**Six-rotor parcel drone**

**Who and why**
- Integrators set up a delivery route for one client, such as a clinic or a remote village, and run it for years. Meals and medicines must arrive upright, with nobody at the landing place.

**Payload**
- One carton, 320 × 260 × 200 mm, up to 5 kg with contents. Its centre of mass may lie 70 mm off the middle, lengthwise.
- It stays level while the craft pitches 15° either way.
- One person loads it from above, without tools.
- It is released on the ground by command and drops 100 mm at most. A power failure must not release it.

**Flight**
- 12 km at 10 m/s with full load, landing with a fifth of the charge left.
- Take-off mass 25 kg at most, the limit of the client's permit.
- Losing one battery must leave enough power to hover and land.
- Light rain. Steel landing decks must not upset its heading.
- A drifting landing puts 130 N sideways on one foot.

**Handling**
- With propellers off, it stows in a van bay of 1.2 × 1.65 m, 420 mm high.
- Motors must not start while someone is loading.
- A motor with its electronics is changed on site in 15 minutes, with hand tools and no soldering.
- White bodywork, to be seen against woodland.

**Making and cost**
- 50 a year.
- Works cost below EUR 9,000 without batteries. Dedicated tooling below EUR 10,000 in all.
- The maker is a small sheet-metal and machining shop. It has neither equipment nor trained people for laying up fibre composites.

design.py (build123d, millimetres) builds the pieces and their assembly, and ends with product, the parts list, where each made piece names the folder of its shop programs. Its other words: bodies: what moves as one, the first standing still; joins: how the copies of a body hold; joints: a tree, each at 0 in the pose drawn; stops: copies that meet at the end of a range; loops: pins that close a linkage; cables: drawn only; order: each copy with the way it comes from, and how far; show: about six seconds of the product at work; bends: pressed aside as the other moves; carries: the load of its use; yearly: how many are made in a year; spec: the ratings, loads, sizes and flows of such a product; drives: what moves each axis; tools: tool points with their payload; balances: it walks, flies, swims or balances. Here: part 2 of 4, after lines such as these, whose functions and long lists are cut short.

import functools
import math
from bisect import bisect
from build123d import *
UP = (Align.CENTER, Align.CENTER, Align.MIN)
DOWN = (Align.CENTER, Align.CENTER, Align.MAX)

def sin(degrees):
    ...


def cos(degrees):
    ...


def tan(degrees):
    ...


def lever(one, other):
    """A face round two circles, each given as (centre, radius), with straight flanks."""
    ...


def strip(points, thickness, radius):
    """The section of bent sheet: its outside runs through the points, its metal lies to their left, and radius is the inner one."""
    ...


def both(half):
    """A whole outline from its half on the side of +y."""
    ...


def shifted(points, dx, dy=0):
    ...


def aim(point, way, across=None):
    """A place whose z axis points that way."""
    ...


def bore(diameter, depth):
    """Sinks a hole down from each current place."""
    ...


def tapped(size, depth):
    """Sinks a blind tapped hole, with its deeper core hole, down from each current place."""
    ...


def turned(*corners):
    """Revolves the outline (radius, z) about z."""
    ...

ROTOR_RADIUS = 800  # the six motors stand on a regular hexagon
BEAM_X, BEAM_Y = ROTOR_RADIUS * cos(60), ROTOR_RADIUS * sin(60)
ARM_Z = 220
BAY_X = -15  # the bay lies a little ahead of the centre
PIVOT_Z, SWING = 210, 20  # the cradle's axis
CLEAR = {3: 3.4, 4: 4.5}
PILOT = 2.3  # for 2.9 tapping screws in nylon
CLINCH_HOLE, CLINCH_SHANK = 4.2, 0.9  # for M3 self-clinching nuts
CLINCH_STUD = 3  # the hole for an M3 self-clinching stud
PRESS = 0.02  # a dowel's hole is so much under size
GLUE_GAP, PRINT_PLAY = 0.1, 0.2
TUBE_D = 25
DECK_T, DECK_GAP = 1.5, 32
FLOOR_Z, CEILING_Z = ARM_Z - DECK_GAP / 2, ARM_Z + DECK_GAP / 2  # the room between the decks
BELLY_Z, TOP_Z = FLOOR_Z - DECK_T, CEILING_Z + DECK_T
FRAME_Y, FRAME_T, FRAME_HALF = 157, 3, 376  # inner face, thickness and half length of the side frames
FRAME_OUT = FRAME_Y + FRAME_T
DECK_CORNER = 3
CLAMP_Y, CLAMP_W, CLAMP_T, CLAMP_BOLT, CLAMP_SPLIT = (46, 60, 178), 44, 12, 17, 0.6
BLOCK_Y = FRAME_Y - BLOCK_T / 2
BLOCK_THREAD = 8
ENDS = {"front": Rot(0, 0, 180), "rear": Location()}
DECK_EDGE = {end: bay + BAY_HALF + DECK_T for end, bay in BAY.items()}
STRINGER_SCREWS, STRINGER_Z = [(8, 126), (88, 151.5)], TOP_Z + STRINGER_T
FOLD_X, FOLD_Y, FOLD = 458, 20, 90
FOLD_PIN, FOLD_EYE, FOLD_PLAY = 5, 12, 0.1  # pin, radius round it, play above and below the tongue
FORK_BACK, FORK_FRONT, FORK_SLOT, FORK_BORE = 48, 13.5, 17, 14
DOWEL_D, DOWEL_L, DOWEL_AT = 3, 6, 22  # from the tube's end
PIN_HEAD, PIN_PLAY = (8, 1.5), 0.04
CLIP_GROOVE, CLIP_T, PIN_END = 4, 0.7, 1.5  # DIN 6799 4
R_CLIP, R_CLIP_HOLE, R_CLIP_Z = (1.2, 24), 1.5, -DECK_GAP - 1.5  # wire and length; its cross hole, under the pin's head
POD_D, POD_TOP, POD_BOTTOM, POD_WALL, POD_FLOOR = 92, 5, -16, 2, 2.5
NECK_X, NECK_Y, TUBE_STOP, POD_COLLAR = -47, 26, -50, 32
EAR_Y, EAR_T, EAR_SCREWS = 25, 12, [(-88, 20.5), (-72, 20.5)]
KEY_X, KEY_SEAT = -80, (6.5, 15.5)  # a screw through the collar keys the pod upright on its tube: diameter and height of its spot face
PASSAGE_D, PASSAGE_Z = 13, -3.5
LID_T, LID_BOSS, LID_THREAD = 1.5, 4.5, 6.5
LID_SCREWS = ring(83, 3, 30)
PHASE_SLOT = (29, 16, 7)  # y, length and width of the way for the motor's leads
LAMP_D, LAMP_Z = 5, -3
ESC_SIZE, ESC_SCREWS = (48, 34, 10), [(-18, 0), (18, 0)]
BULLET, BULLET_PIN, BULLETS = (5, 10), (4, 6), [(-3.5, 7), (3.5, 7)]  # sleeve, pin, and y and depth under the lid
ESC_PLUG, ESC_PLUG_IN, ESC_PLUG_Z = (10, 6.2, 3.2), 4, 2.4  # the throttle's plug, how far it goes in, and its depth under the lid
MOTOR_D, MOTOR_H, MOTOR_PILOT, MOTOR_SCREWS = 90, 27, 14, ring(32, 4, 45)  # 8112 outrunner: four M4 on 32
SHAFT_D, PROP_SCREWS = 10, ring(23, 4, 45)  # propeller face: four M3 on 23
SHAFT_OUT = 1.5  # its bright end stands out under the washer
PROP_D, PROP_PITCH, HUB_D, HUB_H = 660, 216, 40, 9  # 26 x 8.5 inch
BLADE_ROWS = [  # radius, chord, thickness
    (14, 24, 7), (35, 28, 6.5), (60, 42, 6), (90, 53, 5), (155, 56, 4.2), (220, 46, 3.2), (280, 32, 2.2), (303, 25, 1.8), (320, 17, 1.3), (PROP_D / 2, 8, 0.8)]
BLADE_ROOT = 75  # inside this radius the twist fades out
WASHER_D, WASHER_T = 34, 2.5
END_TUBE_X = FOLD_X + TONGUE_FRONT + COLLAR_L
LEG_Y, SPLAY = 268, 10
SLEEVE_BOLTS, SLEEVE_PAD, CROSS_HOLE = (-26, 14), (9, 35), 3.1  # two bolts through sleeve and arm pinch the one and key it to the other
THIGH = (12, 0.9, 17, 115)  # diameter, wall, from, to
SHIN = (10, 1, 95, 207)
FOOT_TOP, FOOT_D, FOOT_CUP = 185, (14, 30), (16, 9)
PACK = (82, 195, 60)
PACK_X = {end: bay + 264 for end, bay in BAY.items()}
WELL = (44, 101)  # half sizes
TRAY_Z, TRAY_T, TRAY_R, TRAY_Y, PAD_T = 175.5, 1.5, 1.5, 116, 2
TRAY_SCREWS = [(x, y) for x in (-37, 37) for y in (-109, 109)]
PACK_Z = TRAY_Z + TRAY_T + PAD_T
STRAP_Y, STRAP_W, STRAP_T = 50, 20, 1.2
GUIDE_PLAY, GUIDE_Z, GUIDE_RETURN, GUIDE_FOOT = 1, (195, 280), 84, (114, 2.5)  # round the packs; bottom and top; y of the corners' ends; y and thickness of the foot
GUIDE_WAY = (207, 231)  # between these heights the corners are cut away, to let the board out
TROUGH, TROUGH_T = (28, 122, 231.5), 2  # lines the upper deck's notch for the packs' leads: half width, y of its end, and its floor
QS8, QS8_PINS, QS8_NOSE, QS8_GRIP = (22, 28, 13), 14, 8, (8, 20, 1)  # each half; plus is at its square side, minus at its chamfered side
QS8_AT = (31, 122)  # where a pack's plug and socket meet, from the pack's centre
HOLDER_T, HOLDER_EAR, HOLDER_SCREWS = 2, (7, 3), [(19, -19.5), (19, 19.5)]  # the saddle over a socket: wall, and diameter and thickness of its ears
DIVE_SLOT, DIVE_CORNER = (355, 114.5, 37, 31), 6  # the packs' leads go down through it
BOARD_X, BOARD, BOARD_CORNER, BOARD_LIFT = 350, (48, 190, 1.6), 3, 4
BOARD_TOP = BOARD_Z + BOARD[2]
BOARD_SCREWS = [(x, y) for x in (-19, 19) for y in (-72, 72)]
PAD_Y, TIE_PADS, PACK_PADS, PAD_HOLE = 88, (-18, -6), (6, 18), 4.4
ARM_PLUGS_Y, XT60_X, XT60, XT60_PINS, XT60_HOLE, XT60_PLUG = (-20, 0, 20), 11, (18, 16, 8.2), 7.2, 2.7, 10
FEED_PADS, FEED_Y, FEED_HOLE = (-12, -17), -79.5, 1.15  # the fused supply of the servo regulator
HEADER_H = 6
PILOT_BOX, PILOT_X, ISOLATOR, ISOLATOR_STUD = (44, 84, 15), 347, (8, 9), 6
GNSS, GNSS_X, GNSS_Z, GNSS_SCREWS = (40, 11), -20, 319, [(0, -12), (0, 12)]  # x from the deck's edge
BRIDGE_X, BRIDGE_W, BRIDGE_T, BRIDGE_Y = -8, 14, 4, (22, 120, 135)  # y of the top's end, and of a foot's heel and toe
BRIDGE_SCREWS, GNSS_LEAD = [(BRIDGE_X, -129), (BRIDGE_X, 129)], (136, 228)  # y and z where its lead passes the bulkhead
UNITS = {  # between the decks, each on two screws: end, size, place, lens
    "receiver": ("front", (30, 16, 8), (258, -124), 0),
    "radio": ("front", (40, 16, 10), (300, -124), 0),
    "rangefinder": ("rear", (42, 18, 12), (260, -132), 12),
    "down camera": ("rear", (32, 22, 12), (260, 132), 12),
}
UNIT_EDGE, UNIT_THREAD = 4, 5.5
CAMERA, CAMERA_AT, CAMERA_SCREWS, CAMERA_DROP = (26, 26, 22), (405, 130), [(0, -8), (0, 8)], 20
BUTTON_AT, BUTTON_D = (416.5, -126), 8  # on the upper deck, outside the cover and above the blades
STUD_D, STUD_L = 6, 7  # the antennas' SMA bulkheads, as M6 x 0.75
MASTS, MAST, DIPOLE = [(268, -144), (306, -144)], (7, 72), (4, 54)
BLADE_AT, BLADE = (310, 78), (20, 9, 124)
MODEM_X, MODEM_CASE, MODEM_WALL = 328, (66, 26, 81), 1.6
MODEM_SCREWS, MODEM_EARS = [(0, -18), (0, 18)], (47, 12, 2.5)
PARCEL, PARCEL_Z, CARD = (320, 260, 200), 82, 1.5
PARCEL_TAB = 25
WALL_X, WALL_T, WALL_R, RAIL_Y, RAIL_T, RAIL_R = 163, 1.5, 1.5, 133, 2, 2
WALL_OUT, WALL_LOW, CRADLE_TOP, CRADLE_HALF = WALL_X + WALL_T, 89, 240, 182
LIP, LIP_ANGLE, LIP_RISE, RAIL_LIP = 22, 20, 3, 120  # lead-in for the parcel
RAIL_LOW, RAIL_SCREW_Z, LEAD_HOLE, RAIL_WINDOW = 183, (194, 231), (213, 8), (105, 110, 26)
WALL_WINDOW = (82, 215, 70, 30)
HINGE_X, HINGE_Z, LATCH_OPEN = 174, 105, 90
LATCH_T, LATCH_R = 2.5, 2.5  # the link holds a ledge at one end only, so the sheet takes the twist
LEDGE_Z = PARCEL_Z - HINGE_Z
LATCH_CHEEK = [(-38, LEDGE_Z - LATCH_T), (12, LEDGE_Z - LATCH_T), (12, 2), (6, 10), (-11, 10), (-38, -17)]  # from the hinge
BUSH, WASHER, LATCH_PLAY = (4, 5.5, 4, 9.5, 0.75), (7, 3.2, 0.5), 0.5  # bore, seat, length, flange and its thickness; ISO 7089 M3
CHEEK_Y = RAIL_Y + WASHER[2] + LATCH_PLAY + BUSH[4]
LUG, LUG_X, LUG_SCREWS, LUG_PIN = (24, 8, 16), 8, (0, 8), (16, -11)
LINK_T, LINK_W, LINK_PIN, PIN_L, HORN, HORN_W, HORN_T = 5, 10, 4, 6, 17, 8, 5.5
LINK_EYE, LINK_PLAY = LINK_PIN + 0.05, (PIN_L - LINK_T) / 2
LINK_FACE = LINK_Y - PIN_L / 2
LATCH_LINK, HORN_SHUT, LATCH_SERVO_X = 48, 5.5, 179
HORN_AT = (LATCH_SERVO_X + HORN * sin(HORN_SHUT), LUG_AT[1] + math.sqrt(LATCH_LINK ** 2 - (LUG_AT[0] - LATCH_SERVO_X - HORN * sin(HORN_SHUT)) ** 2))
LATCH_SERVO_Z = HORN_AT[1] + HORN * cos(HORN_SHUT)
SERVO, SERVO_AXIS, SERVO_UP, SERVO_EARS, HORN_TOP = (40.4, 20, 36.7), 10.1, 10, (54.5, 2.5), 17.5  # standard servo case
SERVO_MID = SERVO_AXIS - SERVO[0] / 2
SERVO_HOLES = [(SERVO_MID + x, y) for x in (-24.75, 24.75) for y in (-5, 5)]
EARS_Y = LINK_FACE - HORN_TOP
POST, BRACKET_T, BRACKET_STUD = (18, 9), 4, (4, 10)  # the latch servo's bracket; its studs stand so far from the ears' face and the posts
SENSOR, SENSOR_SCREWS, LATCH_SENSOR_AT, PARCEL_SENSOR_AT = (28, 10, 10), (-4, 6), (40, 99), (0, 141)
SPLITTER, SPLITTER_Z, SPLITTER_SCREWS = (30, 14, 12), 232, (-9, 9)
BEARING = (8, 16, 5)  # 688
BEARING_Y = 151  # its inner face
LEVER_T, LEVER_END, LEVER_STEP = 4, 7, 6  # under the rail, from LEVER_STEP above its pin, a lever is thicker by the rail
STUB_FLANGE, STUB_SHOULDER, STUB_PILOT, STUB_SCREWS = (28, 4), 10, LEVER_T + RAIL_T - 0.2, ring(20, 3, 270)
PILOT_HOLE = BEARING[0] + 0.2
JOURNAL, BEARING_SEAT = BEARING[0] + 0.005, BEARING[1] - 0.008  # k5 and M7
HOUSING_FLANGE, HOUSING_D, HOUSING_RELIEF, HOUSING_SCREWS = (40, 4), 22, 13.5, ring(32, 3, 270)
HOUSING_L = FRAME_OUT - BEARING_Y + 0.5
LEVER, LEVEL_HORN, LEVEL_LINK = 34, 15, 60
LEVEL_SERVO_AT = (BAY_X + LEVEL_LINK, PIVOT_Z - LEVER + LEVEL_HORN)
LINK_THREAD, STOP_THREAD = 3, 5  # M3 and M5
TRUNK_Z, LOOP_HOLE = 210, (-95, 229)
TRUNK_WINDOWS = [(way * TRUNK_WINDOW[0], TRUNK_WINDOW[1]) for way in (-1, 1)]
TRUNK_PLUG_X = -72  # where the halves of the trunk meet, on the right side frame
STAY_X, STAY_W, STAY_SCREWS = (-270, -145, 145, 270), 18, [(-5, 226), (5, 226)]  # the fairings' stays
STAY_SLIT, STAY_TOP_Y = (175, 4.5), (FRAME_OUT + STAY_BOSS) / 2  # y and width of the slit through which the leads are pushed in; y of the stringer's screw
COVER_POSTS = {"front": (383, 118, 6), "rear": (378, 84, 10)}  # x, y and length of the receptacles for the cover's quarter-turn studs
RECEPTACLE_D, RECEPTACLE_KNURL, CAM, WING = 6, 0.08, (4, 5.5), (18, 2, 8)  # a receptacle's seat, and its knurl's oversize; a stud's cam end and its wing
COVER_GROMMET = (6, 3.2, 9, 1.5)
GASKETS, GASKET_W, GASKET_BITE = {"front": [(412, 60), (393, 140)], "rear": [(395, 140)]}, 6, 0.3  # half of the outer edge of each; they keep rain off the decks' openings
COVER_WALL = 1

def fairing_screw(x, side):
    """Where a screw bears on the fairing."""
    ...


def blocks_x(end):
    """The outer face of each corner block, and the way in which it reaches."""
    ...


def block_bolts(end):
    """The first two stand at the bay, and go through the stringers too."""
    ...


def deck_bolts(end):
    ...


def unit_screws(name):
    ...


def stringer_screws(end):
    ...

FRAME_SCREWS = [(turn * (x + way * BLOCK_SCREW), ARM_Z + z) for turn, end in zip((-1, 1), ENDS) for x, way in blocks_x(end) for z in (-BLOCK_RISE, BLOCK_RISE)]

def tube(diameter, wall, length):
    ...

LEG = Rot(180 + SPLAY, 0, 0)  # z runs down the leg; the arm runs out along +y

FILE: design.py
def make_pack_guide():
    """Lines one end of a well, and holds both packs by their corners. It stands on the lower deck, under the tray's screws."""
    (low, high), (half, reach, floor), (toe, foot) = GUIDE_Z, TROUGH, GUIDE_FOOT
    room, outside = [size + 2 * GUIDE_PLAY for size in PACK[:2]], [2 * (size - PRINT_PLAY) for size in WELL]
    with BuildPart() as guide:
        with BuildSketch(Plane.XY.offset(low)):
            RectangleRounded(*outside, DECK_CORNER)
        extrude(amount=high - low)
        with BuildSketch(Plane.XY.offset(FLOOR_Z)):
            RectangleRounded(outside[0], 2 * toe, DECK_CORNER)
            with Locations(*TRAY_SCREWS):
                Circle(CLEAR[3] / 2, mode=Mode.SUBTRACT)
        extrude(amount=foot)
        with BuildSketch(Plane.XY.offset(TOP_Z)):
            RectangleRounded(2 * (half + TROUGH_T), 2 * (reach + TROUGH_T), 5)
        extrude(amount=floor - TROUGH_T - TOP_Z)
        with Locations((0, 0, low)):
            Box(*room, high - low, align=UP, mode=Mode.SUBTRACT)
        with BuildSketch(Plane.XY.offset(high)):  # lead-in
            Rectangle(*[size + 1.6 for size in room])
        extrude(amount=-3, taper=15, mode=Mode.SUBTRACT)
        with BuildSketch(Plane.XY.offset(floor)):
            RectangleRounded(2 * half, 2 * reach, 5 - TROUGH_T)
        extrude(amount=high - floor, mode=Mode.SUBTRACT)
        with Locations((0, 0, GUIDE_WAY[0])):
            Box(2 * WELL[0], room[1], GUIDE_WAY[1] - GUIDE_WAY[0], align=UP, mode=Mode.SUBTRACT)
        split(bisect_by=Plane((0, GUIDE_RETURN, 0), z_dir=(0, 1, 0)))
    return guide.part


def make_socket_holder():
    """A saddle over a QS8 socket, whose mouth lies at x = 0. A rib in the socket's grip takes the plug's push and pull."""
    (long, wide, high), (ear, thick), (grip_l, grip_w, grip_deep) = QS8, HOLDER_EAR, QS8_GRIP
    with BuildPart() as holder:
        with BuildSketch():
            with Locations((HOLDER_SCREWS[0][0], 0)):
                SlotCenterToCenter(2 * HOLDER_SCREWS[1][1], ear, rotation=90)
            with Locations(*HOLDER_SCREWS):
                Circle(CLEAR[3] / 2, mode=Mode.SUBTRACT)
        extrude(amount=thick)
        with Locations((HOLDER_SCREWS[0][0] + ear / 2, 0, 0)):
            Box(long - 3, wide + PRINT_PLAY + 2 * HOLDER_T, high + HOLDER_T, align=(Align.MAX, Align.CENTER, Align.MIN))
        Box(3 * long, wide + PRINT_PLAY, high, align=UP, mode=Mode.SUBTRACT)
        with Locations((long / 2, 0, high)):
            Box(grip_l - PRINT_PLAY, grip_w - 2 * PRINT_PLAY, grip_deep - GLUE_GAP, align=DOWN)
    return holder.part


def make_power_board():
    """The bare board."""
    with BuildPart() as board:
        with BuildSketch():
            RectangleRounded(*BOARD[:2], BOARD_CORNER)
            with Locations(*BOARD_SCREWS):
                Circle(1.6, mode=Mode.SUBTRACT)
            with Locations(*[(x, side * PAD_Y) for x in TIE_PADS + PACK_PADS for side in (-1, 1)]):
                Circle(PAD_HOLE / 2, mode=Mode.SUBTRACT)
            with Locations(*[(XT60_X, y + side * XT60_PINS / 2) for y in ARM_PLUGS_Y for side in (-1, 1)]):
                Circle(XT60_HOLE / 2, mode=Mode.SUBTRACT)
            with Locations(*[(x, FEED_Y) for x in FEED_PADS]):
                Circle(FEED_HOLE / 2, mode=Mode.SUBTRACT)
        extrude(amount=BOARD[2])
    return board.part


def make_gnss_bridge():
    """Spans one end of the bay from stringer to stringer, and carries a satellite receiver. x runs from the deck's edge."""
    (top, heel, toe), high = BRIDGE_Y, GNSS_Z - BRIDGE_T - STRINGER_Z
    arch = strip([(-toe, 0), (-heel, 0), (-top, high), (top, high), (heel, 0), (toe, 0)], BRIDGE_T, 4)
    with BuildPart() as bridge:
        extrude(Plane.YZ.offset(BRIDGE_X) * arch, amount=BRIDGE_W / 2, both=True)
        with BuildSketch(Plane.XY.offset(high)):
            with Locations((GNSS_X + 4, 0)):
                RectangleRounded(2 * (BRIDGE_X - GNSS_X), 2 * top - 8, 4)
        extrude(amount=BRIDGE_T)
        with Locations((GNSS_X, 0, high + BRIDGE_T)):
            bore(8, BRIDGE_T)
            with Locations(*GNSS_SCREWS):
                bore(CLEAR[3], BRIDGE_T)
        with Locations(*[(x, y, BRIDGE_T) for x, y in BRIDGE_SCREWS]):
            bore(CLEAR[3], BRIDGE_T)
    return bridge.part


def make_modem_housing():
    """Open at the top, which lies on z = 0."""
    long, wide, high = MODEM_CASE
    with BuildPart() as housing:
        Box(long, wide, high, align=DOWN)
        fillet(housing.edges().filter_by(lambda e: e.center().Z < -1), 4)
        with BuildSketch():
            SlotOverall(*MODEM_EARS[:2], rotation=90)
            with Locations(*MODEM_SCREWS):
                Circle(CLEAR[3] / 2, mode=Mode.SUBTRACT)
        extrude(amount=-MODEM_EARS[2])
        with BuildSketch():
            RectangleRounded(long - 2 * MODEM_WALL, wide - 2 * MODEM_WALL, 4 - MODEM_WALL)
        extrude(amount=3 - high, mode=Mode.SUBTRACT)
        with Locations((0, 0, 3 - high)):
            with GridLocations(14, wide - 8, 3, 2):
                bore(3, 3)  # drains
    return housing.part


# ---------------------------------------------------------------- cradle
def lip(foot):
    """The lead-in that leans out from a top edge, with the metal on the far side of foot."""
    knee = CRADLE_TOP + LIP_RISE
    return [(foot + LIP * sin(LIP_ANGLE), knee + LIP * cos(LIP_ANGLE)), (foot, knee), (foot, CRADLE_TOP)]


POST_Z = [LATCH_SERVO_Z + x for x, _ in SERVO_HOLES[::-2]]
BRACKET_STUDS = [(EARS_Y + BRACKET_STUD[0], z + way * BRACKET_STUD[1]) for z, way in zip(POST_Z, (1, -1))]
SENSORS_AT = (LATCH_SENSOR_AT, PARCEL_SENSOR_AT)
# All that is fixed to the chute stands on clinch studs, whose heads lie flush: the parcel has 3 mm all round.
WALL_STUDS = BRACKET_STUDS + [(y, z + rise) for y, z in SENSORS_AT for rise in SENSOR_SCREWS]
RAIL_STUDS = shifted(STUB_SCREWS, 0, PIVOT_Z) + [(x, SPLITTER_Z) for x in SPLITTER_SCREWS]


def make_cradle_wall():
    channel = strip([(CRADLE_HALF, RAIL_Y), (WALL_X, RAIL_Y), (WALL_X, -RAIL_Y), (CRADLE_HALF, -RAIL_Y)], WALL_T, WALL_R)
    lead_in = strip(lip(WALL_X), WALL_T, WALL_R)
    with BuildPart() as wall:
        extrude(Pos(0, 0, WALL_LOW) * channel, amount=CRADLE_TOP - WALL_LOW, dir=(0, 0, 1))
        extrude(Plane.XZ * lead_in, amount=RAIL_Y - 8, both=True)
        with BuildSketch(Plane.XZ):
            with Locations(*[(HINGE_X, z) for z in (HINGE_Z, *RAIL_SCREW_Z)]):
                Circle(CLEAR[3] / 2)
            with Locations((HINGE_X, LEAD_HOLE[0])):
                Circle(LEAD_HOLE[1] / 2)
        extrude(amount=RAIL_Y, both=True, mode=Mode.SUBTRACT)
        with BuildSketch(Plane.YZ.offset(WALL_X)):
            with Locations(*WALL_STUDS):
                Circle(CLINCH_STUD / 2)
            with Locations((PARCEL_SENSOR_AT[0], PARCEL_SENSOR_AT[1] - SENSOR[0] / 2 + 3)):
                Circle(2)  # the parcel sensor looks through it
            with Locations(*[(side * WALL_WINDOW[0], WALL_WINDOW[1]) for side in (-1, 0, 1)]):
                RectangleRounded(*WALL_WINDOW[2:], 8)
        extrude(amount=WALL_T, mode=Mode.SUBTRACT)
    return wall.part


def make_cradle_rail():
    """The one on the side of +y."""
    lead_in = strip(lip(RAIL_Y), RAIL_T, RAIL_R)
    with BuildPart() as rail:
        with BuildSketch(Plane.XZ.offset(-RAIL_Y)):
            with Locations((0, (RAIL_LOW + CRADLE_TOP) / 2)):
                RectangleRounded(2 * CRADLE_HALF, CRADLE_TOP - RAIL_LOW, 4)
            with Locations(*[(way * HINGE_X, z) for way in (-1, 1) for z in RAIL_SCREW_Z]):
                Circle(CLEAR[3] / 2, mode=Mode.SUBTRACT)
            with Locations(*RAIL_STUDS):
                Circle(CLINCH_STUD / 2, mode=Mode.SUBTRACT)
            with Locations((0, PIVOT_Z)):
                Circle(PILOT_HOLE / 2, mode=Mode.SUBTRACT)
            for way in (-1, 1):
                with Locations((way * HINGE_X, LEAD_HOLE[0])):
                    Circle(LEAD_HOLE[1] / 2, mode=Mode.SUBTRACT)
                with Locations((way * RAIL_WINDOW[0], PIVOT_Z)):
                    SlotOverall(*RAIL_WINDOW[1:], mode=Mode.SUBTRACT)
        extrude(amount=RAIL_T, dir=(0, 1, 0))
        extrude(Plane.YZ * lead_in, amount=RAIL_LIP, both=True)
    return rail.part


def make_latch():
    """A ledge with two cheeks; its hinge is the y axis."""
    out, low = CHEEK_Y + LATCH_T, LEDGE_Z - LATCH_T
    section = strip([(-out, -low), (-out, low), (out, low), (out, -low)], LATCH_T, LATCH_R)
    with BuildPart() as latch:
        extrude(Plane.YZ * section, amount=2 * -low, both=True)
        with BuildSketch(Plane.XZ) as cheek:
            Polygon(*LATCH_CHEEK, align=None)
            fillet(cheek.vertices().filter_by(lambda v: v.Y > -10), 4)
            Circle(BUSH[1] / 2, mode=Mode.SUBTRACT)
        extrude(amount=out, both=True, mode=Mode.INTERSECT)
        with Locations(*[(x, LINK_FACE - LUG[1] / 2, LEDGE_Z) for x in LUG_SCREWS]):
            bore(CLEAR[3], LATCH_T)
    return latch.part


def make_latch_lug():
    """In the latch's own place."""
    long, wide, high = LUG
    with BuildPart() as lug:
        with BuildSketch(Plane.XZ.offset(-LINK_FACE)) as side:
            with Locations((LUG_X, LEDGE_Z + high / 2)):
                Rectangle(long, high)
            fillet(side.vertices().group_by(Axis.Y)[-1], 4)
            with Locations(LUG_PIN):
                Circle(3 / 2, mode=Mode.SUBTRACT)  # M3
        extrude(amount=wide)
        with Locations(*[aim((x, LINK_FACE - wide / 2, LEDGE_Z), (0, 0, -1)) for x in LUG_SCREWS]):
            tapped(3, BLOCK_THREAD)
    return lug.part


def make_link(length):
    with BuildPart() as link:
        with BuildSketch():
            with Locations((length / 2, 0)):
                SlotCenterToCenter(length, LINK_W)
            with Locations((0, 0), (length, 0)):
                Circle(LINK_EYE / 2, mode=Mode.SUBTRACT)
        extrude(amount=LINK_T)
    return link.part


def make_latch_link():
    return make_link(LATCH_LINK)


def make_levelling_link():
    return make_link(LEVEL_LINK)


def make_servo_bracket():
    """On the cradle's wall: two posts for the servo's ears, and a stop for its horn."""
    (deep, high), (upper, lower) = POST, POST_Z
    corner = (Align.MIN, Align.MAX, Align.CENTER)
    with BuildPart() as bracket:
        with Locations((WALL_OUT, LINK_FACE - 0.5, (upper + lower) / 2)):
            Box(BRACKET_T, LINK_FACE - 0.5 - EARS_Y + deep, upper - lower + high + 2 * BRACKET_STUD[1], align=corner)
        with Locations(*[(WALL_OUT, EARS_Y, z) for z in (upper + 0.2, lower - 0.2)]):
            Box(LATCH_SERVO_X + SERVO[1] / 2 - WALL_OUT, deep, high - 0.4, align=corner)
        with Locations((WALL_OUT, LINK_FACE - 0.5, HORN_AT[1] - 1.5)):
            Box(HORN_AT[0] - HORN_W / 2 - 0.1 - WALL_OUT, HORN_T, 3, align=corner)
        with Locations(*[aim((LATCH_SERVO_X + x, EARS_Y, LATCH_SERVO_Z + z), (0, 1, 0)) for z, x in SERVO_HOLES]):
            bore(PILOT, 9.5)
        with Locations(*[aim((WALL_OUT, y, z), (-1, 0, 0)) for y, z in BRACKET_STUDS]):
            bore(CLEAR[3], BRACKET_T)
    return bracket.part


def make_cradle_lever(thread):
    """Bolted between a rail, which lies under z = 0, and its stub shaft."""
    outline = lever(((0, -LEVER), LEVER_END), ((0, 0), STUB_FLANGE[0] / 2))
    with BuildPart() as arm:
        extrude(Pos(0, 0, LEVER_T) * outline, amount=LEVER_T + RAIL_T, dir=(0, 0, -1))
        with Locations((0, LEVER_STEP - LEVER, 0)):
            Box(2 * LEVER, 2 * LEVER, RAIL_T, align=(Align.CENTER, Align.MIN, Align.MAX), mode=Mode.SUBTRACT)
        with Locations((0, 0, LEVER_T)):
            bore(PILOT_HOLE, LEVER_T)
            with Locations(*STUB_SCREWS):
                bore(CLEAR[3], LEVER_T)
            with Locations((0, -LEVER)):
                bore(thread, LEVER_T + RAIL_T)
    return arm.part


def make_link_lever():
    return make_cradle_lever(LINK_THREAD)


def make_stop_lever():
    return make_cradle_lever(STOP_THREAD)


LEVER_FACE = RAIL_Y + RAIL_T + LEVER_T
STUB_L = BEARING_Y - LEVER_FACE


def make_stub_shaft():
    """Its flange lies on z = 0."""
    (flange, thick), journal, pilot = STUB_FLANGE, JOURNAL / 2, -STUB_PILOT
    end = STUB_L + BEARING[2]
    blank = turned((0, pilot), (journal, pilot), (journal, 0), (flange / 2, 0), (flange / 2, thick), (STUB_SHOULDER / 2, thick), (STUB_SHOULDER / 2, STUB_L),
                   (journal, STUB_L), (journal, end - 0.4), (journal - 0.4, end), (0, end))
    with BuildPart() as shaft:
        add(blank)
        with Locations(*[(x, y, thick) for x, y in STUB_SCREWS]):
            bore(CLEAR[3], thick)
    return shaft.part


def make_bearing_housing():
    """Its flange bears on z = 0, and its barrel reaches up through the side frame."""
    (flange, thick), seat, floor = HOUSING_FLANGE, BEARING_SEAT / 2, FRAME_OUT - BEARING_Y - BEARING[2]
    blank = turned((HOUSING_RELIEF / 2, -thick), (flange / 2, -thick), (flange / 2, 0), (HOUSING_D / 2, 0), (HOUSING_D / 2, HOUSING_L - 0.5),
                   (HOUSING_D / 2 - 0.5, HOUSING_L),
                   (seat + 0.4, HOUSING_L), (seat, HOUSING_L - 0.4), (seat, floor), (HOUSING_RELIEF / 2, floor))
    with BuildPart() as housing:
        add(blank)
        with Locations(*HOUSING_SCREWS):
            bore(CLEAR[3], thick)
    return housing.part


def make_parcel_box():
    """A plain size 80 carton of one folded blank: bottom, ends and lid are a band; the sides are glued to the ends by tabs."""
    x, y, high = PARCEL[0] / 2, PARCEL[1] / 2, PARCEL[2]
    inside, bend, tuck = x - CARD - GLUE_GAP, 2 * CARD, high - PARCEL_TAB
    band = strip([(-x, high - 1), (-x, 0), (x, 0), (x, high), (-inside, high), (-inside, tuck)], CARD, CARD)
    sides = strip([(-y, high), (-y, 0), (y, 0), (y, high)], CARD, CARD)
    tabs = strip([(inside, y - PARCEL_TAB), (inside, y), (-inside, y), (-inside, y - PARCEL_TAB)], CARD, CARD)
    with BuildPart() as box:
        extrude(Plane.YZ * sides, amount=inside - bend, both=True)
        extrude(Plane.XZ * band, amount=y - bend, both=True)
        for turn in (0, 180):
            extrude(Pos(0, 0, 2 * bend) * Rot(0, 0, turn) * tabs, amount=tuck - 3 * bend, dir=(0, 0, 1))
    return box.part


# ---------------------------------------------------------------- bought: fasteners
def hex_socket(flats, depth, top):
    with BuildPart() as key:
        with BuildSketch(Plane.XY.offset(top)):
            RegularPolygon(flats / 2, 6, major_radius=False)
        extrude(amount=-depth)
    return key.part


def screw(size, length, head, flats):
    """head: its outline (radius, z) from the rim up."""
    blank = turned((0, -length), (0.38 * size, -length), (size / 2, 0.12 * size - length), (size / 2, 0), *head, (0, head[-1][1]))
    with BuildPart() as piece:
        add(blank)
        add(hex_socket(flats, 0.6 * head[-1][1], head[-1][1]), mode=Mode.SUBTRACT)
    return piece.part


@functools.cache
def make_button_screw(size, length):  # ISO 7380
    r, high = 0.95 * size, 0.55 * size
    return screw(size, length, [(r, 0), (r, 0.15 * high), (0.8 * r, 0.62 * high), (0.45 * r, high)], {3: 2, 4: 2.5}[size])


@functools.cache
def make_cap_screw(size, length):  # ISO 4762
    r, flats = {3: (2.75, 2.5), 5: (4.25, 4)}[size]
    return screw(size, length, [(r, 0), (r, 0.9 * size), (r - 0.1 * size, size)], flats)


@functools.cache
def make_tapping_screw(length):  # 2.9 pan head
    blank = turned((0, -length), (0.3, -length), (1.45, 2.3 - length), (1.45, 0), (2.75, 0), (2.75, 1.4), (1.8, 2.4), (0, 2.4))
    with BuildPart() as piece:
        add(blank)
        with Locations((0, 0, 2.4), Location((0, 0, 2.4), (0, 0, 90))):
            Box(2.8, 0.6, 1.4, align=DOWN, mode=Mode.SUBTRACT)
    return piece.part


SHOULDER_NECK, SHOULDER_THREAD = 1.5, 7
SHOULDER_HEAD, LOW_HEAD = 3, 1.5  # the horns' pins have low heads, since the cradle's rail swings past the levelling horn


@functools.cache
def make_shoulder_screw(head=SHOULDER_HEAD):  # 4 x 6, M3
    """Its shoulder stands on z = 0, its neck and thread below."""
    r, top = LINK_PIN / 2 - 0.01, PIN_L + head
    blank = turned((0, -SHOULDER_THREAD), (1.2, -SHOULDER_THREAD), (1.5, 0.3 - SHOULDER_THREAD), (1.5, -SHOULDER_NECK), (1.1, -SHOULDER_NECK), (1.1, 0),
                   (r, 0), (r, PIN_L), (3.5, PIN_L), (3.5, top), (0, top))
    with BuildPart() as piece:
        add(blank)
        add(hex_socket(2, 1.5, top), mode=Mode.SUBTRACT)
    return piece.part


def make_cover_stud():
    """A quarter-turn stud with a wing."""
    neck, (cam, long) = 2 * COVER_GROMMET[3] + COVER_WALL, CAM
    r, end = COVER_GROMMET[1] / 2, -neck - long
    blank = turned((0, end), (cam / 2 - 0.6, end), (cam / 2, end + 1), (cam / 2, -neck), (r, -neck), (r, 0), (5.5, 0), (5.5, 1), (4.5, 1.5), (0, 1.5))
    with BuildPart() as stud:
        add(blank)
        with BuildSketch(Plane.XZ) as wing:
            Polygon((-4, 1), (4, 1), (WING[0] / 2, WING[2] / 2), (WING[0] / 2, WING[2]), (-WING[0] / 2, WING[2]), (-WING[0] / 2, WING[2] / 2), align=None)
            fillet(wing.vertices().group_by(Axis.Y)[-1], 3)
        extrude(amount=WING[1] / 2, both=True)
    return stud.part


def make_receptacle(end):
    """Its knurl is pressed up into the deck, until its flange, which takes the stud's pull, bears on z = 0."""
    r, knurl, inside, high = RECEPTACLE_D / 2 - 0.05, (RECEPTACLE_D + RECEPTACLE_KNURL) / 2, CAM[0] / 2, COVER_POSTS[end][2]
    return turned((inside, -1), (r + 1, -1), (r + 1, 0), (knurl, 0), (knurl, DECK_T), (r, DECK_T + 0.3), (r, high - 0.3), (r - 0.3, high), (inside, high))


def make_clinch_stud(length):
    """Its flush head lies on z = 0."""
    r = CLINCH_STUD / 2
    return turned((0, 0), (r, 0), (r, length - 0.36), (r - 0.36, length), (0, length))


def make_thin_nut(size, flats, high):  # ISO 4035
    with BuildPart() as nut:
        with BuildSketch():
            RegularPolygon(flats / 2, 6, major_radius=False)
            Circle(size / 2, mode=Mode.SUBTRACT)
        extrude(amount=high)
    return nut.part


def make_lock_nut():  # ISO 10511 M3
    with BuildPart() as nut:
        add(make_thin_nut(3, 5.5, 2.4))
        add(turned((1.5, 2.4), (2.6, 2.4), (2.2, 4), (1.5, 4)))
    return nut.part


def make_clinch_nut():
    return turned((1.5, -CLINCH_SHANK), (CLINCH_HOLE / 2, -CLINCH_SHANK), (CLINCH_HOLE / 2, 0), (3.15, 0), (3.15, 1.5), (1.5, 1.5))


def make_r_clip():
    d, long = R_CLIP
    grip, loop, bend, y = (FOLD_PIN - PIN_PLAY + d) / 2 - 0.2, 2.4 * d, 2 * d, 3.2 * d
    x = math.sqrt((grip + bend) ** 2 - y ** 2)  # the bends before and behind the pin have their centres at (-x, y) and (x, y)
    back = -x - math.sqrt((bend + loop) ** 2 - (y - loop) ** 2)
    f, g, tip = loop / (loop + bend), grip / (grip + bend), long + back - loop - d / 2
    with BuildPart() as clip:
        with BuildLine() as wire:
            arc = Line((tip, 0), (back, 0))
            for end in ((back - f * (x + back), loop + f * (y - loop)), (-g * x, g * y), (g * x, g * y), (x + 0.77 * bend, y - 0.64 * bend)):
                arc = TangentArc(arc @ 1, end, tangent=arc % 1)
        with BuildSketch(Plane((tip, 0, 0), z_dir=(-1, 0, 0))):
            Circle(d / 2)
        sweep(path=wire.line)
    return clip.part


def make_sleeve(outside, inside, length):
    return tube(outside, (outside - inside) / 2, length)


def make_e_clip():  # DIN 6799 4
    with BuildPart() as clip:
        with BuildSketch():
            Circle(4.5)
            Circle(CLIP_GROOVE / 2, mode=Mode.SUBTRACT)
            Rectangle(9, 3.3, align=(Align.MIN, Align.CENTER), mode=Mode.SUBTRACT)
        extrude(amount=CLIP_T)
    return clip.part


def make_dowel():  # ISO 2338
    r = DOWEL_D / 2
    return turned((0, 0), (r - 0.3, 0), (r, 0.3), (r, DOWEL_L - 0.3), (r - 0.3, DOWEL_L), (0, DOWEL_L))


def make_grommet(sizes, panel):
    """The panel lies from z = 0 up."""
    hole, inside, flange = [d / 2 for d in sizes[:3]]
    t = sizes[3]
    return turned((inside, -t), (flange - 0.5, -t), (flange, 0.5 - t), (flange, 0), (hole, 0), (hole, panel), (flange, panel), (flange, panel + t - 0.5),
                  (flange - 0.5, panel + t), (inside, panel + t))


def make_edge_trim(size, corner, panel, lip):
    """A rubber channel laid round the edge of a window; the panel lies from z = 0 up."""
    with BuildPart() as trim:
        for start, height, back, mode in ((-1, panel + 2, 1, Mode.ADD), (0, panel, 0, Mode.SUBTRACT)):
            with BuildSketch(Plane.XY.offset(start)):
                RectangleRounded(size[0] + 2 * lip, size[1] + 2 * lip, corner + lip)
                RectangleRounded(size[0] - 2 * back, size[1] - 2 * back, corner - back, mode=Mode.SUBTRACT)
            extrude(amount=height, mode=mode)
    return trim.part


def make_gasket(end):
    """A strip of sponge across an upper deck, as the cover squeezes it."""
    high = COVER_POSTS[end][2] + COVER_GROMMET[3] - DECK_T + GASKET_BITE
    line = strip(both(GASKETS[end]), GASKET_W, 20)
    with BuildPart() as gasket:
        extrude(line, amount=high, dir=(0, 0, 1))
    return gasket.part


def make_flanged_bush():
    """The flange's underside lies on z = 0, and the body goes down."""
    inside, seat, length, flange, t = BUSH
    with BuildPart() as bush:
        with Locations((0, 0, t - length)):
            Cylinder(seat / 2, length, align=UP)
        chamfer(bush.edges().filter_by(GeomType.CIRCLE).sort_by(Axis.Z)[0], 0.5, 0.5 * tan(30), reference=bush.faces().filter_by(GeomType.CYLINDER)[0])
        Cylinder(flange / 2, t, align=UP)
        Cylinder(inside / 2, 3 * length, mode=Mode.SUBTRACT)
        rims = bush.edges().filter_by(GeomType.CIRCLE).group_by(Axis.Z)[-1].sort_by(SortBy.RADIUS)
        chamfer(rims[0], 0.3 * t)
        fillet(rims[-1], 0.2 * t)
    return bush.part


# ---------------------------------------------------------------- bought: motor and propeller, hanging from z = 0
STATOR_D, STATOR_Z, STATOR_TEETH, MAGNETS = 81, (-7, -17), 24, 28
MOTOR_BASE, MOTOR_TUBE, MOTOR_BEARING, MOTOR_THREAD, PROP_THREAD = (42, 6.5), 26, (19, 5), 6, 6
BELL_RIM, BELL_SKIRT, BELL_HUB = -4, -19, 19


def make_motor_base():
    r, deep = MOTOR_BASE[0] / 2, -MOTOR_BASE[1]
    seat, pilot = MOTOR_BEARING[0] / 2, MOTOR_PILOT / 2 - 0.05
    blank = turned((SHAFT_D / 2 + 1, 1.5), (pilot, 1.5), (pilot, 0), (r, 0), (r, deep), (MOTOR_TUBE / 2, deep), (MOTOR_TUBE / 2, BELL_SKIRT),
                   (seat, BELL_SKIRT), (seat, -2), (SHAFT_D / 2 + 1, -2))
    with BuildPart() as base:
        add(blank)
        with Locations((0, PHASE_SLOT[0] - 3, 0)):
            Box(PHASE_SLOT[1] + 2, 16, 3, align=DOWN)  # where the leads leave
        with Locations(*MOTOR_SCREWS):
            bore(4, MOTOR_THREAD)
    return base.part


def make_motor_windings():
    top, bottom = STATOR_Z
    with BuildPart() as stator:
        with BuildSketch(Plane.XY.offset(bottom)):
            Circle(STATOR_D / 2)
            Circle(MOTOR_TUBE / 2, mode=Mode.SUBTRACT)
            with PolarLocations(STATOR_D / 2, STATOR_TEETH):
                Rectangle(34, 1.6, mode=Mode.SUBTRACT)
        extrude(amount=top - bottom)
    return stator.part


def make_motor_bell():
    r, magnet, shaft = MOTOR_D / 2, STATOR_D / 2 + 0.5, SHAFT_D / 2
    blank = turned((shaft, BELL_SKIRT - 0.5), (BELL_HUB - 3, BELL_SKIRT - 0.5), (BELL_HUB + 1, 3 - MOTOR_H),
                   (magnet, BELL_SKIRT + 1), (magnet, BELL_RIM),
                   (r, BELL_RIM), (r, BELL_SKIRT), (r - 2, BELL_SKIRT - 1.5), (BELL_HUB, -MOTOR_H), (shaft, -MOTOR_H))
    with BuildPart() as bell:
        add(blank)
        with BuildSketch(Plane.XY.offset(-MOTOR_H)):
            with PolarLocations(31, 6):
                RectangleRounded(14, 21, 5)
        extrude(amount=MOTOR_H + BELL_SKIRT + 1, mode=Mode.SUBTRACT)
        with BuildSketch(Plane.XY.offset(BELL_RIM)):
            with PolarLocations(magnet, MAGNETS):
                Rectangle(4, 1.5)
        extrude(amount=-12, mode=Mode.SUBTRACT)
        with Locations(*[aim((x, y, -MOTOR_H), (0, 0, -1)) for x, y in PROP_SCREWS]):
            bore(3, PROP_THREAD)
    return bell.part


def make_motor_shaft():
    """Its end is the pilot of propeller and washer."""
    r, end = SHAFT_D / 2, -MOTOR_H - HUB_H - WASHER_T - SHAFT_OUT
    return turned((0, -2.5), (r - 0.01, -2.5), (r - 0.01, BELL_SKIRT - 0.5), (r, BELL_SKIRT - 0.5), (r, -MOTOR_H), (r - 0.03, -MOTOR_H), (r - 0.03, end + 1),
                  (r - 1, end), (0, end))


def blade_section(radius, chord, thick, hand):
    twist = math.degrees(math.atan(PROP_PITCH / (2 * math.pi * max(radius, BLADE_ROOT)))) * min(1, (radius - BLADE_ROWS[0][0]) / (BLADE_ROOT - BLADE_ROWS[0][0]))
    foil = [(0.42, 0), (0.33, 0.38), (0.08, 0.6), (-0.28, 0.38), (-0.58, -0.05), (-0.25, -0.2), (0.1, -0.36), (0.35, -0.3)]
    points = [Vector(radius, hand * (u * chord * cos(twist) - v * thick * sin(twist)), u * chord * sin(twist) + v * thick * cos(twist) - HUB_H / 2) for u, v in foil]
    return Wire([Edge.make_spline(points[:5], parameters=list(range(5))), Edge.make_spline(points[4:] + points[:1], parameters=list(range(5)))])


def make_propeller(hand):
    """hand 1 lifts when it turns anticlockwise, seen from above."""
    sections = [blade_section(*row, hand) for row in BLADE_ROWS]
    blade = Solid.make_loft(sections[:4]).fuse(Solid.make_loft(sections[3:7]), Solid.make_loft(sections[6:]), glue=True)
    with BuildPart() as propeller:
        Cylinder(HUB_D / 2, HUB_H, align=DOWN)
        with PolarLocations(0, 2):
            add(blade)
        bore(SHAFT_D, HUB_H)
        with Locations(*PROP_SCREWS):
            bore(3.2, HUB_H)
    return propeller.part


# ---------------------------------------------------------------- bought: servos and electrics
def make_servo_case():
    """The ears' underside lies on z = 0, and the output's axis is z."""
    long, wide, high = SERVO
    with BuildPart() as case:
        with Locations((SERVO_MID, 0, SERVO_UP)):
            Box(long, wide, high, align=DOWN)
        fillet(case.edges().filter_by(Axis.Z), 1)
        with BuildSketch():
            with Locations((SERVO_MID, 0)):
                RectangleRounded(SERVO_EARS[0], wide, 1.6)
            with Locations(*SERVO_HOLES):
                Circle(2.2, mode=Mode.SUBTRACT)
        extrude(amount=SERVO_EARS[1])
        with Locations((0, 0, SERVO_UP)):
            Cylinder(6.5, 1.6, align=UP)
            with Locations((-8, 0)):
                Cylinder(5, 1.6, align=UP)
        with Locations((0, 0, SERVO_UP + 1.6)):
            bore(6, 8)
    return case.part


def make_servo_horn(length):
    """The 25-tooth output with its aluminium arm along +x."""
    arm = lever(((0, 0), 4.6), ((length, 0), HORN_W / 2))
    with BuildPart() as horn:
        extrude(Pos(0, 0, HORN_TOP) * arm, amount=HORN_T, dir=(0, 0, -1))
        with Locations((0, 0, HORN_TOP)):
            Cylinder(2.95, HORN_TOP - SERVO_UP + 6, align=DOWN)
            Cylinder(2.7, 1.5, align=UP)
            with Locations((length, 0)):
                bore(3, HORN_T)
    return horn.part

def make_unit(size, holes, lens=0):
    """A cased unit that stands on z = 0, with M3 holes in its base, and perhaps a lens that looks down."""
    with BuildPart() as unit:
        Box(*size, align=UP)
        fillet(unit.edges().filter_by(Axis.Z), min(2, min(size) / 4))
        chamfer(unit.faces().sort_by(Axis.Z)[-1].edges(), 0.8)
        if lens:
            Cylinder(lens / 2, DECK_T + 2, align=DOWN)
        for x, y in holes:
            with Locations(aim((x, y, 0), (0, 0, -1))):
                bore(3, UNIT_THREAD)
    return unit.part


def make_bolted_unit(size, holes):
    """A cased unit with holes right through it."""
    with BuildPart() as case:
        add(make_unit(size, []))
        with Locations(*[(x, y, size[2]) for x, y in holes]):
            bore(CLEAR[3], size[2])
    return case.part


ESC_SOCKETS = [aim((-ESC_SIZE[0] / 2, y, z), (-1, 0, 0)) for y, z in (*BULLETS, (0, ESC_PLUG_Z))]


def make_speed_controller():
    with BuildPart() as controller:
        add(make_unit(ESC_SIZE, ESC_SCREWS))
        with Locations(*ESC_SOCKETS[:2]):
            bore(*BULLET_PIN)
        with Locations(ESC_SOCKETS[2]):
            Box(*[size - 2 * PRESS for size in ESC_PLUG[1:]], ESC_PLUG_IN, align=DOWN, mode=Mode.SUBTRACT)
    return controller.part


def make_bullet():
    (sleeve, long), (pin, deep) = BULLET, BULLET_PIN
    return turned((0, 0.5 - deep), (pin / 2 - 0.5, 0.5 - deep), (pin / 2, 1 - deep), (pin / 2, 0), (sleeve / 2, 0), (sleeve / 2, long), (0, long))


def make_throttle_plug():
    with BuildPart() as plug:
        with Locations((0, 0, -ESC_PLUG_IN)):
            Box(*ESC_PLUG[1:], ESC_PLUG[0], align=UP)
    return plug.part


def unit_holes(name):
    return [(x - UNITS[name][2][0], 0) for x, _ in unit_screws(name)]


def make_deck_unit(name):
    return make_unit(UNITS[name][1], unit_holes(name), UNITS[name][3])


def make_nose_camera():
    with BuildPart() as camera:
        add(make_unit(CAMERA, CAMERA_SCREWS))
        with Locations(aim((CAMERA[0] / 2 + 10, 0, CAMERA[2] / 2), (1, 0, 0))):
            Cylinder(7, 10, align=DOWN)
            bore(10, 1)
    return camera.part


def make_gnss():
    with BuildPart() as puck:
        Cylinder(GNSS[0] / 2, GNSS[1], align=UP)
        fillet(puck.faces().sort_by(Axis.Z)[-1].edges(), 4)
        with Locations(*[aim((x, y, 0), (0, 0, -1)) for x, y in GNSS_SCREWS]):
            bore(3, UNIT_THREAD)
    return puck.part


def make_isolator():
    r, high = ISOLATOR[0] / 2, ISOLATOR[1]
    return turned((0, -ISOLATOR_STUD), (1.5, -ISOLATOR_STUD), (1.5, 0), (r, 0), (r, high), (1.5, high), (1.5, high - UNIT_THREAD), (0, high - UNIT_THREAD))


def make_pack():
    with BuildPart() as pack:
        Box(*PACK)
        fillet(pack.edges().filter_by(Axis.Y), 5)
    return pack.part


def make_strap():
    high = PACK_Z + 2 * PACK[2] - TRAY_Z
    with BuildPart() as strap:
        with BuildSketch(Plane.XZ):
            with Locations((0, high / 2)):
                RectangleRounded(PACK[0] + 2 * STRAP_T, high + 2 * STRAP_T, STRAP_T)
                Rectangle(PACK[0], high, mode=Mode.SUBTRACT)
        extrude(amount=STRAP_W / 2, both=True)
        with Locations((0, 0, high + STRAP_T)):
            Box(16, STRAP_W + 6, 3, align=UP)  # buckle
    return strap.part


def make_connector(size, nose=0, room=0):
    """A keyed shell from x = 0 on, lying on z = 0: nose reaches out of its far end, room is sunk into its near end."""
    long, wide, high = size
    with BuildPart() as shell:
        with BuildSketch(Plane.YZ) as section:
            Rectangle(wide, high, align=(Align.CENTER, Align.MIN))
            chamfer(section.vertices().group_by(Axis.X)[-1], high / 4)
        extrude(amount=long)
        for start, depth, mode in ((long, nose, Mode.ADD), (0, room, Mode.SUBTRACT)):
            if depth:
                with BuildSketch(Plane.YZ.offset(start)):
                    with Locations((0, high * 0.68)):
                        SlotOverall(wide - 5, high * 0.35)
                extrude(amount=depth, mode=mode)
    return shell.part


def make_qs8(way):
    """Half of a QS8 pair along the x axis: the socket (1) lies behind x = 0, the plug (-1) before it. The chamfers that key it are at +y."""
    long, wide, high = QS8

    def keyed(inset):
        with BuildSketch(Plane.YZ) as section:
            Rectangle(wide - 2 * inset, high - 2 * inset)
            chamfer(section.vertices().group_by(Axis.X)[-1], high / 4)
        return section.sketch

    shell, nose = keyed(0), keyed(2 if way < 0 else 1.9)
    with BuildPart() as half:
        extrude(shell, amount=long, dir=(way, 0, 0))
        extrude(nose, amount=QS8_NOSE, dir=(1, 0, 0), mode=Mode.ADD if way < 0 else Mode.SUBTRACT)
        with Locations(*[(way * long / 2, 0, side * high / 2) for side in (-1, 1)]):
            Box(*QS8_GRIP[:2], 2 * QS8_GRIP[2], mode=Mode.SUBTRACT)
    return half.part


def make_header(ways):
    """An upright JST GH socket with its latching plug."""
    with BuildPart() as header:
        Box(4.25, 1.25 * ways + 3.25, 4.2, align=UP)
        Box(3.2, 1.25 * ways + 1.2, HEADER_H, align=UP)
        with Locations((2, 0, 4.2)):
            Box(1.2, 2.5, 1.4, align=UP)
    return header.part


def make_lamp():  # 5 mm LED
    with BuildPart() as lamp:
        Cylinder(2.9, 1, align=UP)
        Cylinder(LAMP_D / 2, 8.6, align=UP)
        fillet(lamp.edges().sort_by(Axis.Z)[-1], 2.4)
        Box(3, 0.5, 4, align=DOWN)
    return lamp.part


def make_button():
    r = BUTTON_D / 2
    return turned((0, -4), (r - 1, -4), (r - 1, -2), (r + 1, -2), (r + 2, 0), (r, 0), (r, 9), (r - 1, 9), (r - 1, 16), (0, 16))


def antenna_foot():
    """An SMA bulkhead: the stud stands up from z = 0."""
    return turned((0, -10), (4.5, -10), (5.5, -3), (5.5, 0), (STUD_D / 2, 0), (STUD_D / 2, STUD_L), (0, STUD_L))


def make_dipole():
    with BuildPart() as antenna:
        add(antenna_foot())
        Cylinder(MAST[0] / 2, MAST[1] + 3, align=DOWN)
        for side in (-1, 1):
            with Locations(Location((0, side * 0.5, -MAST[1]), (side * 45, 0, 0))):
                Cylinder(DIPOLE[0] / 2, DIPOLE[1], align=DOWN)
    return antenna.part


def make_blade_antenna():
    with BuildPart() as antenna:
        add(antenna_foot())
        Cylinder(4, 30, align=DOWN)
        with BuildSketch(Plane.XY.offset(-26)):
            SlotOverall(*BLADE[:2])
        extrude(amount=26 - BLADE[2])
        fillet(antenna.faces().sort_by(Axis.Z)[0].edges(), 2)
    return antenna.part


# ---------------------------------------------------------------- where the copies stand: front before rear, left before right, but right before left in what is turned round to the front end
FRONT, REAR = ENDS.values()
SIDES = (-1, 1)
FLIP = Rot(180, 0, 0)
ROTORS = ["front right", "nose", "front left", "rear left", "tail", "rear right"]  # in order round the craft
PODS_OF_END = [Pos(BEAM_X, -BEAM_Y, ARM_Z) * Rot(0, 0, -90), Pos(ROTOR_RADIUS, 0, ARM_Z), Pos(BEAM_X, BEAM_Y, ARM_Z) * Rot(0, 0, 90)]
PODS = [end * pod for end in ENDS.values() for pod in PODS_OF_END]
HIPS = [end * Pos(BEAM_X, side * LEG_Y, ARM_Z) * Rot(0, 0, 90 - 90 * side) for end in ENDS.values() for side in SIDES]
FOLDS = [end * Pos(FOLD_X, 0, ARM_Z) for end in ENDS.values()]
CRADLE = Pos(BAY_X, 0, 0)
WALLS = [CRADLE * end for end in ENDS.values()]
HINGES = [wall * Pos(HINGE_X, 0, HINGE_Z) for wall in WALLS]
BOARDS = [end * Pos(BOARD_X, 0, BOARD_TOP) for end in ENDS.values()]
MOTOR, PROPELLER = Pos(0, 0, POD_BOTTOM), Pos(0, 0, POD_BOTTOM - MOTOR_H)
LATCH_SERVO = aim((LATCH_SERVO_X, EARS_Y, LATCH_SERVO_Z), (0, 1, 0), (0, 0, 1))
LEVEL_SERVO = aim((LEVEL_SERVO_AT[0], -FRAME_OUT - SERVO_EARS[1], LEVEL_SERVO_AT[1]), (0, 1, 0), (-1, 0, 0))
STUD_Z = PIVOT_Z - LEVER
LEVERS = [aim((BAY_X, side * (RAIL_Y + RAIL_T), PIVOT_Z), (0, side, 0), (-side, 0, 0)) for side in SIDES]
STUBS = [place * Pos(0, 0, LEVER_T) for place in LEVERS]
HOUSINGS = [aim((BAY_X, side * FRAME_OUT, PIVOT_Z), (0, -side, 0), (side, 0, 0)) for side in SIDES]
XT60_START = XT60_X - 2.5
MODEM_Z = BELLY_Z - MODEM_CASE[2] + 3
EDGES = [turn * Pos(DECK_EDGE[end], 0, 0) for end, turn in ENDS.items()]
SADDLES = [turn * Pos(PACK_X[end] + QS8_AT[0], side * QS8_AT[1], TOP_Z) for end, turn in ENDS.items() for side in SIDES]
SADDLES.append(aim((TRUNK_PLUG_X, FRAME_OUT, TRUNK_Z), (0, 1, 0)))
# The socket on the side of -y is turned over, as its pack is: so each has plus inboard and its key outboard, and any pack fits any socket.
SOCKETS = [saddle * Pos(0, 0, QS8[2] / 2) * Rot(90 - 90 * side, 0, 0) for saddle, side in zip(SADDLES, 2 * SIDES + (1,))]
ESC = Pos(0, 0, POD_TOP) * FLIP
LOCK = Pos(0, -FOLD_Y, DECK_GAP / 2)
COVER_SEATS = [ENDS[end] * Pos(x, side * y, CEILING_Z + length) for end, (x, y, length) in COVER_POSTS.items() for side in SIDES]


def on(owners, *places):
    return [owner * place for owner in owners for place in places]


def at_ends(places):
    return [turn * place for end, turn in ENDS.items() for place in places(end)]


def up(points, z):
    return [Pos(x, y, z) for x, y in points]


def down(points, z):
    return [Pos(x, y, z) * FLIP for x, y in points]


def on_side(side, points, y, way=1):
    """Places at x, z on one side of the craft, that look outward (way 1) or inward."""
    return [aim((x, side * y, z), (0, side * way, 0)) for x, z in points]


def on_sides(points, y, way=1):
    return [place for side in SIDES for place in on_side(side, points, y, way)]


def deck_unit(name):
    return [ENDS[UNITS[name][0]] * Pos(*UNITS[name][2], FLOOR_Z)]


CLAMPS = [Pos(BEAM_X, side * y, ARM_Z) for y in CLAMP_Y for side in SIDES]
SENSORS = [wall * aim((WALL_OUT, y, z), (1, 0, 0), (0, 0, 1)) for wall, (y, z) in zip(WALLS + WALLS[1:], [LATCH_SENSOR_AT, *SENSORS_AT])]
STAYS = [(x + dx, z) for x in STAY_X for dx, z in STAY_SCREWS]
RAIL_SCREWS = [(BAY_X + way * HINGE_X, z) for way in SIDES for z in RAIL_SCREW_Z]
SPLITTER_STUDS = [(BAY_X + x, SPLITTER_Z) for x in SPLITTER_SCREWS]
BRACKET_FEET = on(WALLS, *[aim((WALL_X, y, z), (1, 0, 0)) for y, z in BRACKET_STUDS])

PLACES = {
    "Cover": [Location()], "Left fairing": [Location()], "Right fairing": [Location()],
    "Cover receptacle short": [seat * Pos(0, 0, -COVER_POSTS["front"][2]) for seat in COVER_SEATS[:2]],
    "Cover receptacle long": [seat * Pos(0, 0, -COVER_POSTS["rear"][2]) for seat in COVER_SEATS[2:]],
    "Cover grommet": on(COVER_SEATS, Pos(0, 0, COVER_GROMMET[3])),
    "Cover stud": on(COVER_SEATS, Pos(0, 0, 2 * COVER_GROMMET[3] + COVER_WALL)),
    "Front gasket": [FRONT * Pos(0, 0, TOP_Z)], "Rear gasket": [Pos(0, 0, TOP_Z)],
    "Fairing stay": [Pos(x, 0, 0) * Rot(0, 0, 90 - 90 * side) for side in SIDES for x in STAY_X],
    "Stay screw": on_sides(STAYS, FRAME_Y, -1),
    "Stay top screw": up([(x, side * STAY_TOP_Y) for side in SIDES for x in STAY_X], STRINGER_Z),
    "Fairing screw": [fairing_screw(x, side) for side in SIDES for x in STAY_X],

    "Front lower deck": [FRONT * Pos(0, 0, BELLY_Z)], "Rear lower deck": [Pos(0, 0, BELLY_Z)],
    "Front upper deck": [FRONT * Pos(0, 0, CEILING_Z)], "Rear upper deck": [Pos(0, 0, CEILING_Z)],
    "Side frame": [Pos(0, y, 0) * Rot(90, 0, 0) for y in (-FRAME_Y, FRAME_OUT)],
    "Stringer": [Pos(0, 0, STRINGER_Z) * FLIP, Pos(0, 0, TOP_Z)],
    "Stringer bolt": at_ends(lambda end: up(block_bolts(end)[:2], STRINGER_Z)), "Stringer bolt nut": at_ends(lambda end: down(block_bolts(end)[:2], BELLY_Z)),
    "Stringer screw": at_ends(lambda end: up(stringer_screws(end), STRINGER_Z)), "Stringer nut": at_ends(lambda end: down(stringer_screws(end), CEILING_Z)),
    "End guard": on(ENDS.values(), Pos(0, 0, ARM_Z) * FLIP, Pos(0, 0, ARM_Z)),
    "Bulkhead": at_ends(lambda end: [aim((DECK_EDGE[end] - DECK_T, 0, 0), (1, 0, 0))]),
    "Corner block": at_ends(lambda end: [Pos(x, side * BLOCK_Y, ARM_Z) * Rot(0, 0, 90 - 90 * way) for x, way in blocks_x(end) for side in SIDES]),
    "Clamp half": on(ENDS.values(), *on(CLAMPS, FLIP), *CLAMPS),
    "Clamp dowel": on(on(ENDS.values(), *CLAMPS[-2:]), Pos(0, 0, -DECK_GAP / 2)),
    "Side arm": on([pod for k, pod in enumerate(PODS) if k % 3 != 1], aim((TUBE_STOP, 0, 0), (-1, 0, 0))),
    "Deck bolt": at_ends(lambda end: up(deck_bolts(end), TOP_Z)),
    "Deck nut": at_ends(lambda end: down(deck_bolts(end), BELLY_Z)),
    "Frame screw": on_sides(FRAME_SCREWS, FRAME_OUT),
    "Bulkhead screw": at_ends(lambda end: [aim((DECK_EDGE[end] - DECK_T, side * BLOCK_Y, ARM_Z), (-1, 0, 0)) for side in SIDES]),
    "Grommet": on_side(-1, [LOOP_HOLE], FRAME_Y), "Frame trim": on_sides(TRUNK_WINDOWS, FRAME_Y),
    "Bulkhead grommet": on(EDGES, aim((-DECK_T, *GNSS_LEAD), (1, 0, 0))),
    "Cradle grommet": on_side(-1, [(BAY_X + way * HINGE_X, LEAD_HOLE[0]) for way in SIDES], RAIL_Y - WALL_T),
    "Edge trim": on(ENDS.values(), *[Pos(DIVE_SLOT[0], side * DIVE_SLOT[1], CEILING_Z) for side in SIDES]),

    "Fork": FOLDS, "Tongue": FOLDS,
    "Fold grommet": on(FOLDS, aim((-FORK_BACK, 0, 0), (1, 0, 0))),
    "Folding arm": on(FOLDS, aim((END_TUBE_X - FOLD_X, 0, 0), (1, 0, 0), (0, 0, 1))),
    "Arm dowel": on(FOLDS, Pos(END_TUBE_X - FOLD_X + DOWEL_AT, 0, TUBE_D / 2 - DOWEL_L)),
    "Hinge pin": on(FOLDS, Pos(0, FOLD_Y, DECK_GAP / 2)),
    "Hinge clip": on(FOLDS, Pos(0, FOLD_Y, -DECK_GAP / 2 - 0.1 - CLIP_T) * Rot(0, 0, 180)),
    "Lock pin": on(FOLDS, LOCK), "Lock clip": on(FOLDS, LOCK * Pos(0, 0, R_CLIP_Z) * Rot(0, 0, 90)),

    "Motor mount": PODS,
    "Pod grommet": on(PODS, aim((TUBE_STOP, 0, PASSAGE_Z), (1, 0, 0))),
    "Mount screw": on(PODS, *up(EAR_SCREWS, EAR_T / 2)), "Key screw": on(PODS, Pos(KEY_X, 0, KEY_SEAT[1])),
    "Pod lid": on(PODS, Pos(0, 0, POD_TOP)),
    "Lid screw": on(PODS, *up(LID_SCREWS, POD_TOP + LID_T)),
    "Speed controller": on(PODS, ESC), "Bullet plug": on(on(PODS, ESC), *ESC_SOCKETS[:2]), "Throttle plug": on(PODS, ESC * ESC_SOCKETS[2]),
    "Controller screw": on(PODS, *up(ESC_SCREWS, POD_TOP + LID_T)),
    "Position lamp": on(PODS, aim((POD_D / 2 - POD_WALL - 1.1, 0, LAMP_Z), (1, 0, 0))),
    "Motor base": on(PODS, MOTOR), "Motor windings": on(PODS, MOTOR), "Motor bell": on(PODS, MOTOR), "Motor shaft": on(PODS, MOTOR),
    "Motor bearing": on(PODS, MOTOR * Pos(0, 0, -2 - MOTOR_BEARING[1]), MOTOR * Pos(0, 0, BELL_SKIRT)),
    "Motor screw": on(PODS, *up(MOTOR_SCREWS, POD_BOTTOM + POD_FLOOR)),
    "Propeller clockwise": on(PODS[::2], PROPELLER), "Propeller anticlockwise": on(PODS[1::2], PROPELLER),
    "Propeller washer": on(PODS, PROPELLER * Pos(0, 0, -HUB_H) * FLIP),
    "Propeller screw": on(on(PODS, PROPELLER), *down(PROP_SCREWS, -HUB_H - WASHER_T)),

    "Leg bracket": HIPS,
    "Leg screw": on(HIPS, *[aim((SLEEVE_PAD[1] / 2, y, 0), (1, 0, 0)) for y in SLEEVE_BOLTS]),
    "Leg nut": on(HIPS, *[aim((-SLEEVE_PAD[1] / 2, y, 0), (-1, 0, 0)) for y in SLEEVE_BOLTS]),
    "Upper leg": on(HIPS, LEG * Pos(0, 0, THIGH[2])), "Lower leg": on(HIPS, LEG * Pos(0, 0, SHIN[2])), "Foot": on(HIPS, LEG * Pos(0, 0, FOOT_TOP)),

    "Pack tray": at_ends(lambda end: [Pos(PACK_X[end], 0, TRAY_Z)]),
    "Pack guide": at_ends(lambda end: [Pos(PACK_X[end], 0, 0) * Rot(0, 0, 90 - 90 * side) for side in SIDES]),
    "Tray screw": at_ends(lambda end: up(shifted(TRAY_SCREWS, PACK_X[end]), FLOOR_Z + GUIDE_FOOT[1])),
    "Tray nut": at_ends(lambda end: down(shifted(TRAY_SCREWS, PACK_X[end]), BELLY_Z - TRAY_T)),
    "Pack pad": at_ends(lambda end: [Pos(PACK_X[end], 0, PACK_Z - PAD_T)]),
    "Battery pack": at_ends(lambda end: [Pos(PACK_X[end], 0, PACK_Z + PACK[2] / 2), Pos(PACK_X[end], 0, PACK_Z + 1.5 * PACK[2]) * FLIP]),
    "Pack strap": at_ends(lambda end: [Pos(PACK_X[end], side * STRAP_Y, TRAY_Z) for side in SIDES]),
    "Pack plug": SOCKETS[:4], "Pack socket": SOCKETS[:4], "Trunk plug": SOCKETS[4:], "Trunk socket": SOCKETS[4:],
    "Socket holder": SADDLES, "Socket screw": on(SADDLES, *up(HOLDER_SCREWS, HOLDER_EAR[1])),
    "Socket nut": on(SADDLES[:4], *down(HOLDER_SCREWS, -DECK_T)) + on(SADDLES[4:], *down(HOLDER_SCREWS, -FRAME_T)),

    "Power board": on(BOARDS, Pos(0, 0, -BOARD[2])),
    "Board spacer": on(BOARDS, *up(BOARD_SCREWS, FLOOR_Z - BOARD_TOP)),
    "Board screw": on(BOARDS, *up(BOARD_SCREWS, 0)),
    "Board nut": on(BOARDS, *down(BOARD_SCREWS, BELLY_Z - BOARD_TOP)),
    "Arm socket": on(BOARDS, *[Pos(XT60_START, y, 0) for y in ARM_PLUGS_Y]),
    "Arm plug": on(BOARDS, *[Pos(XT60_START + XT60[0], y, 0) for y in ARM_PLUGS_Y]),
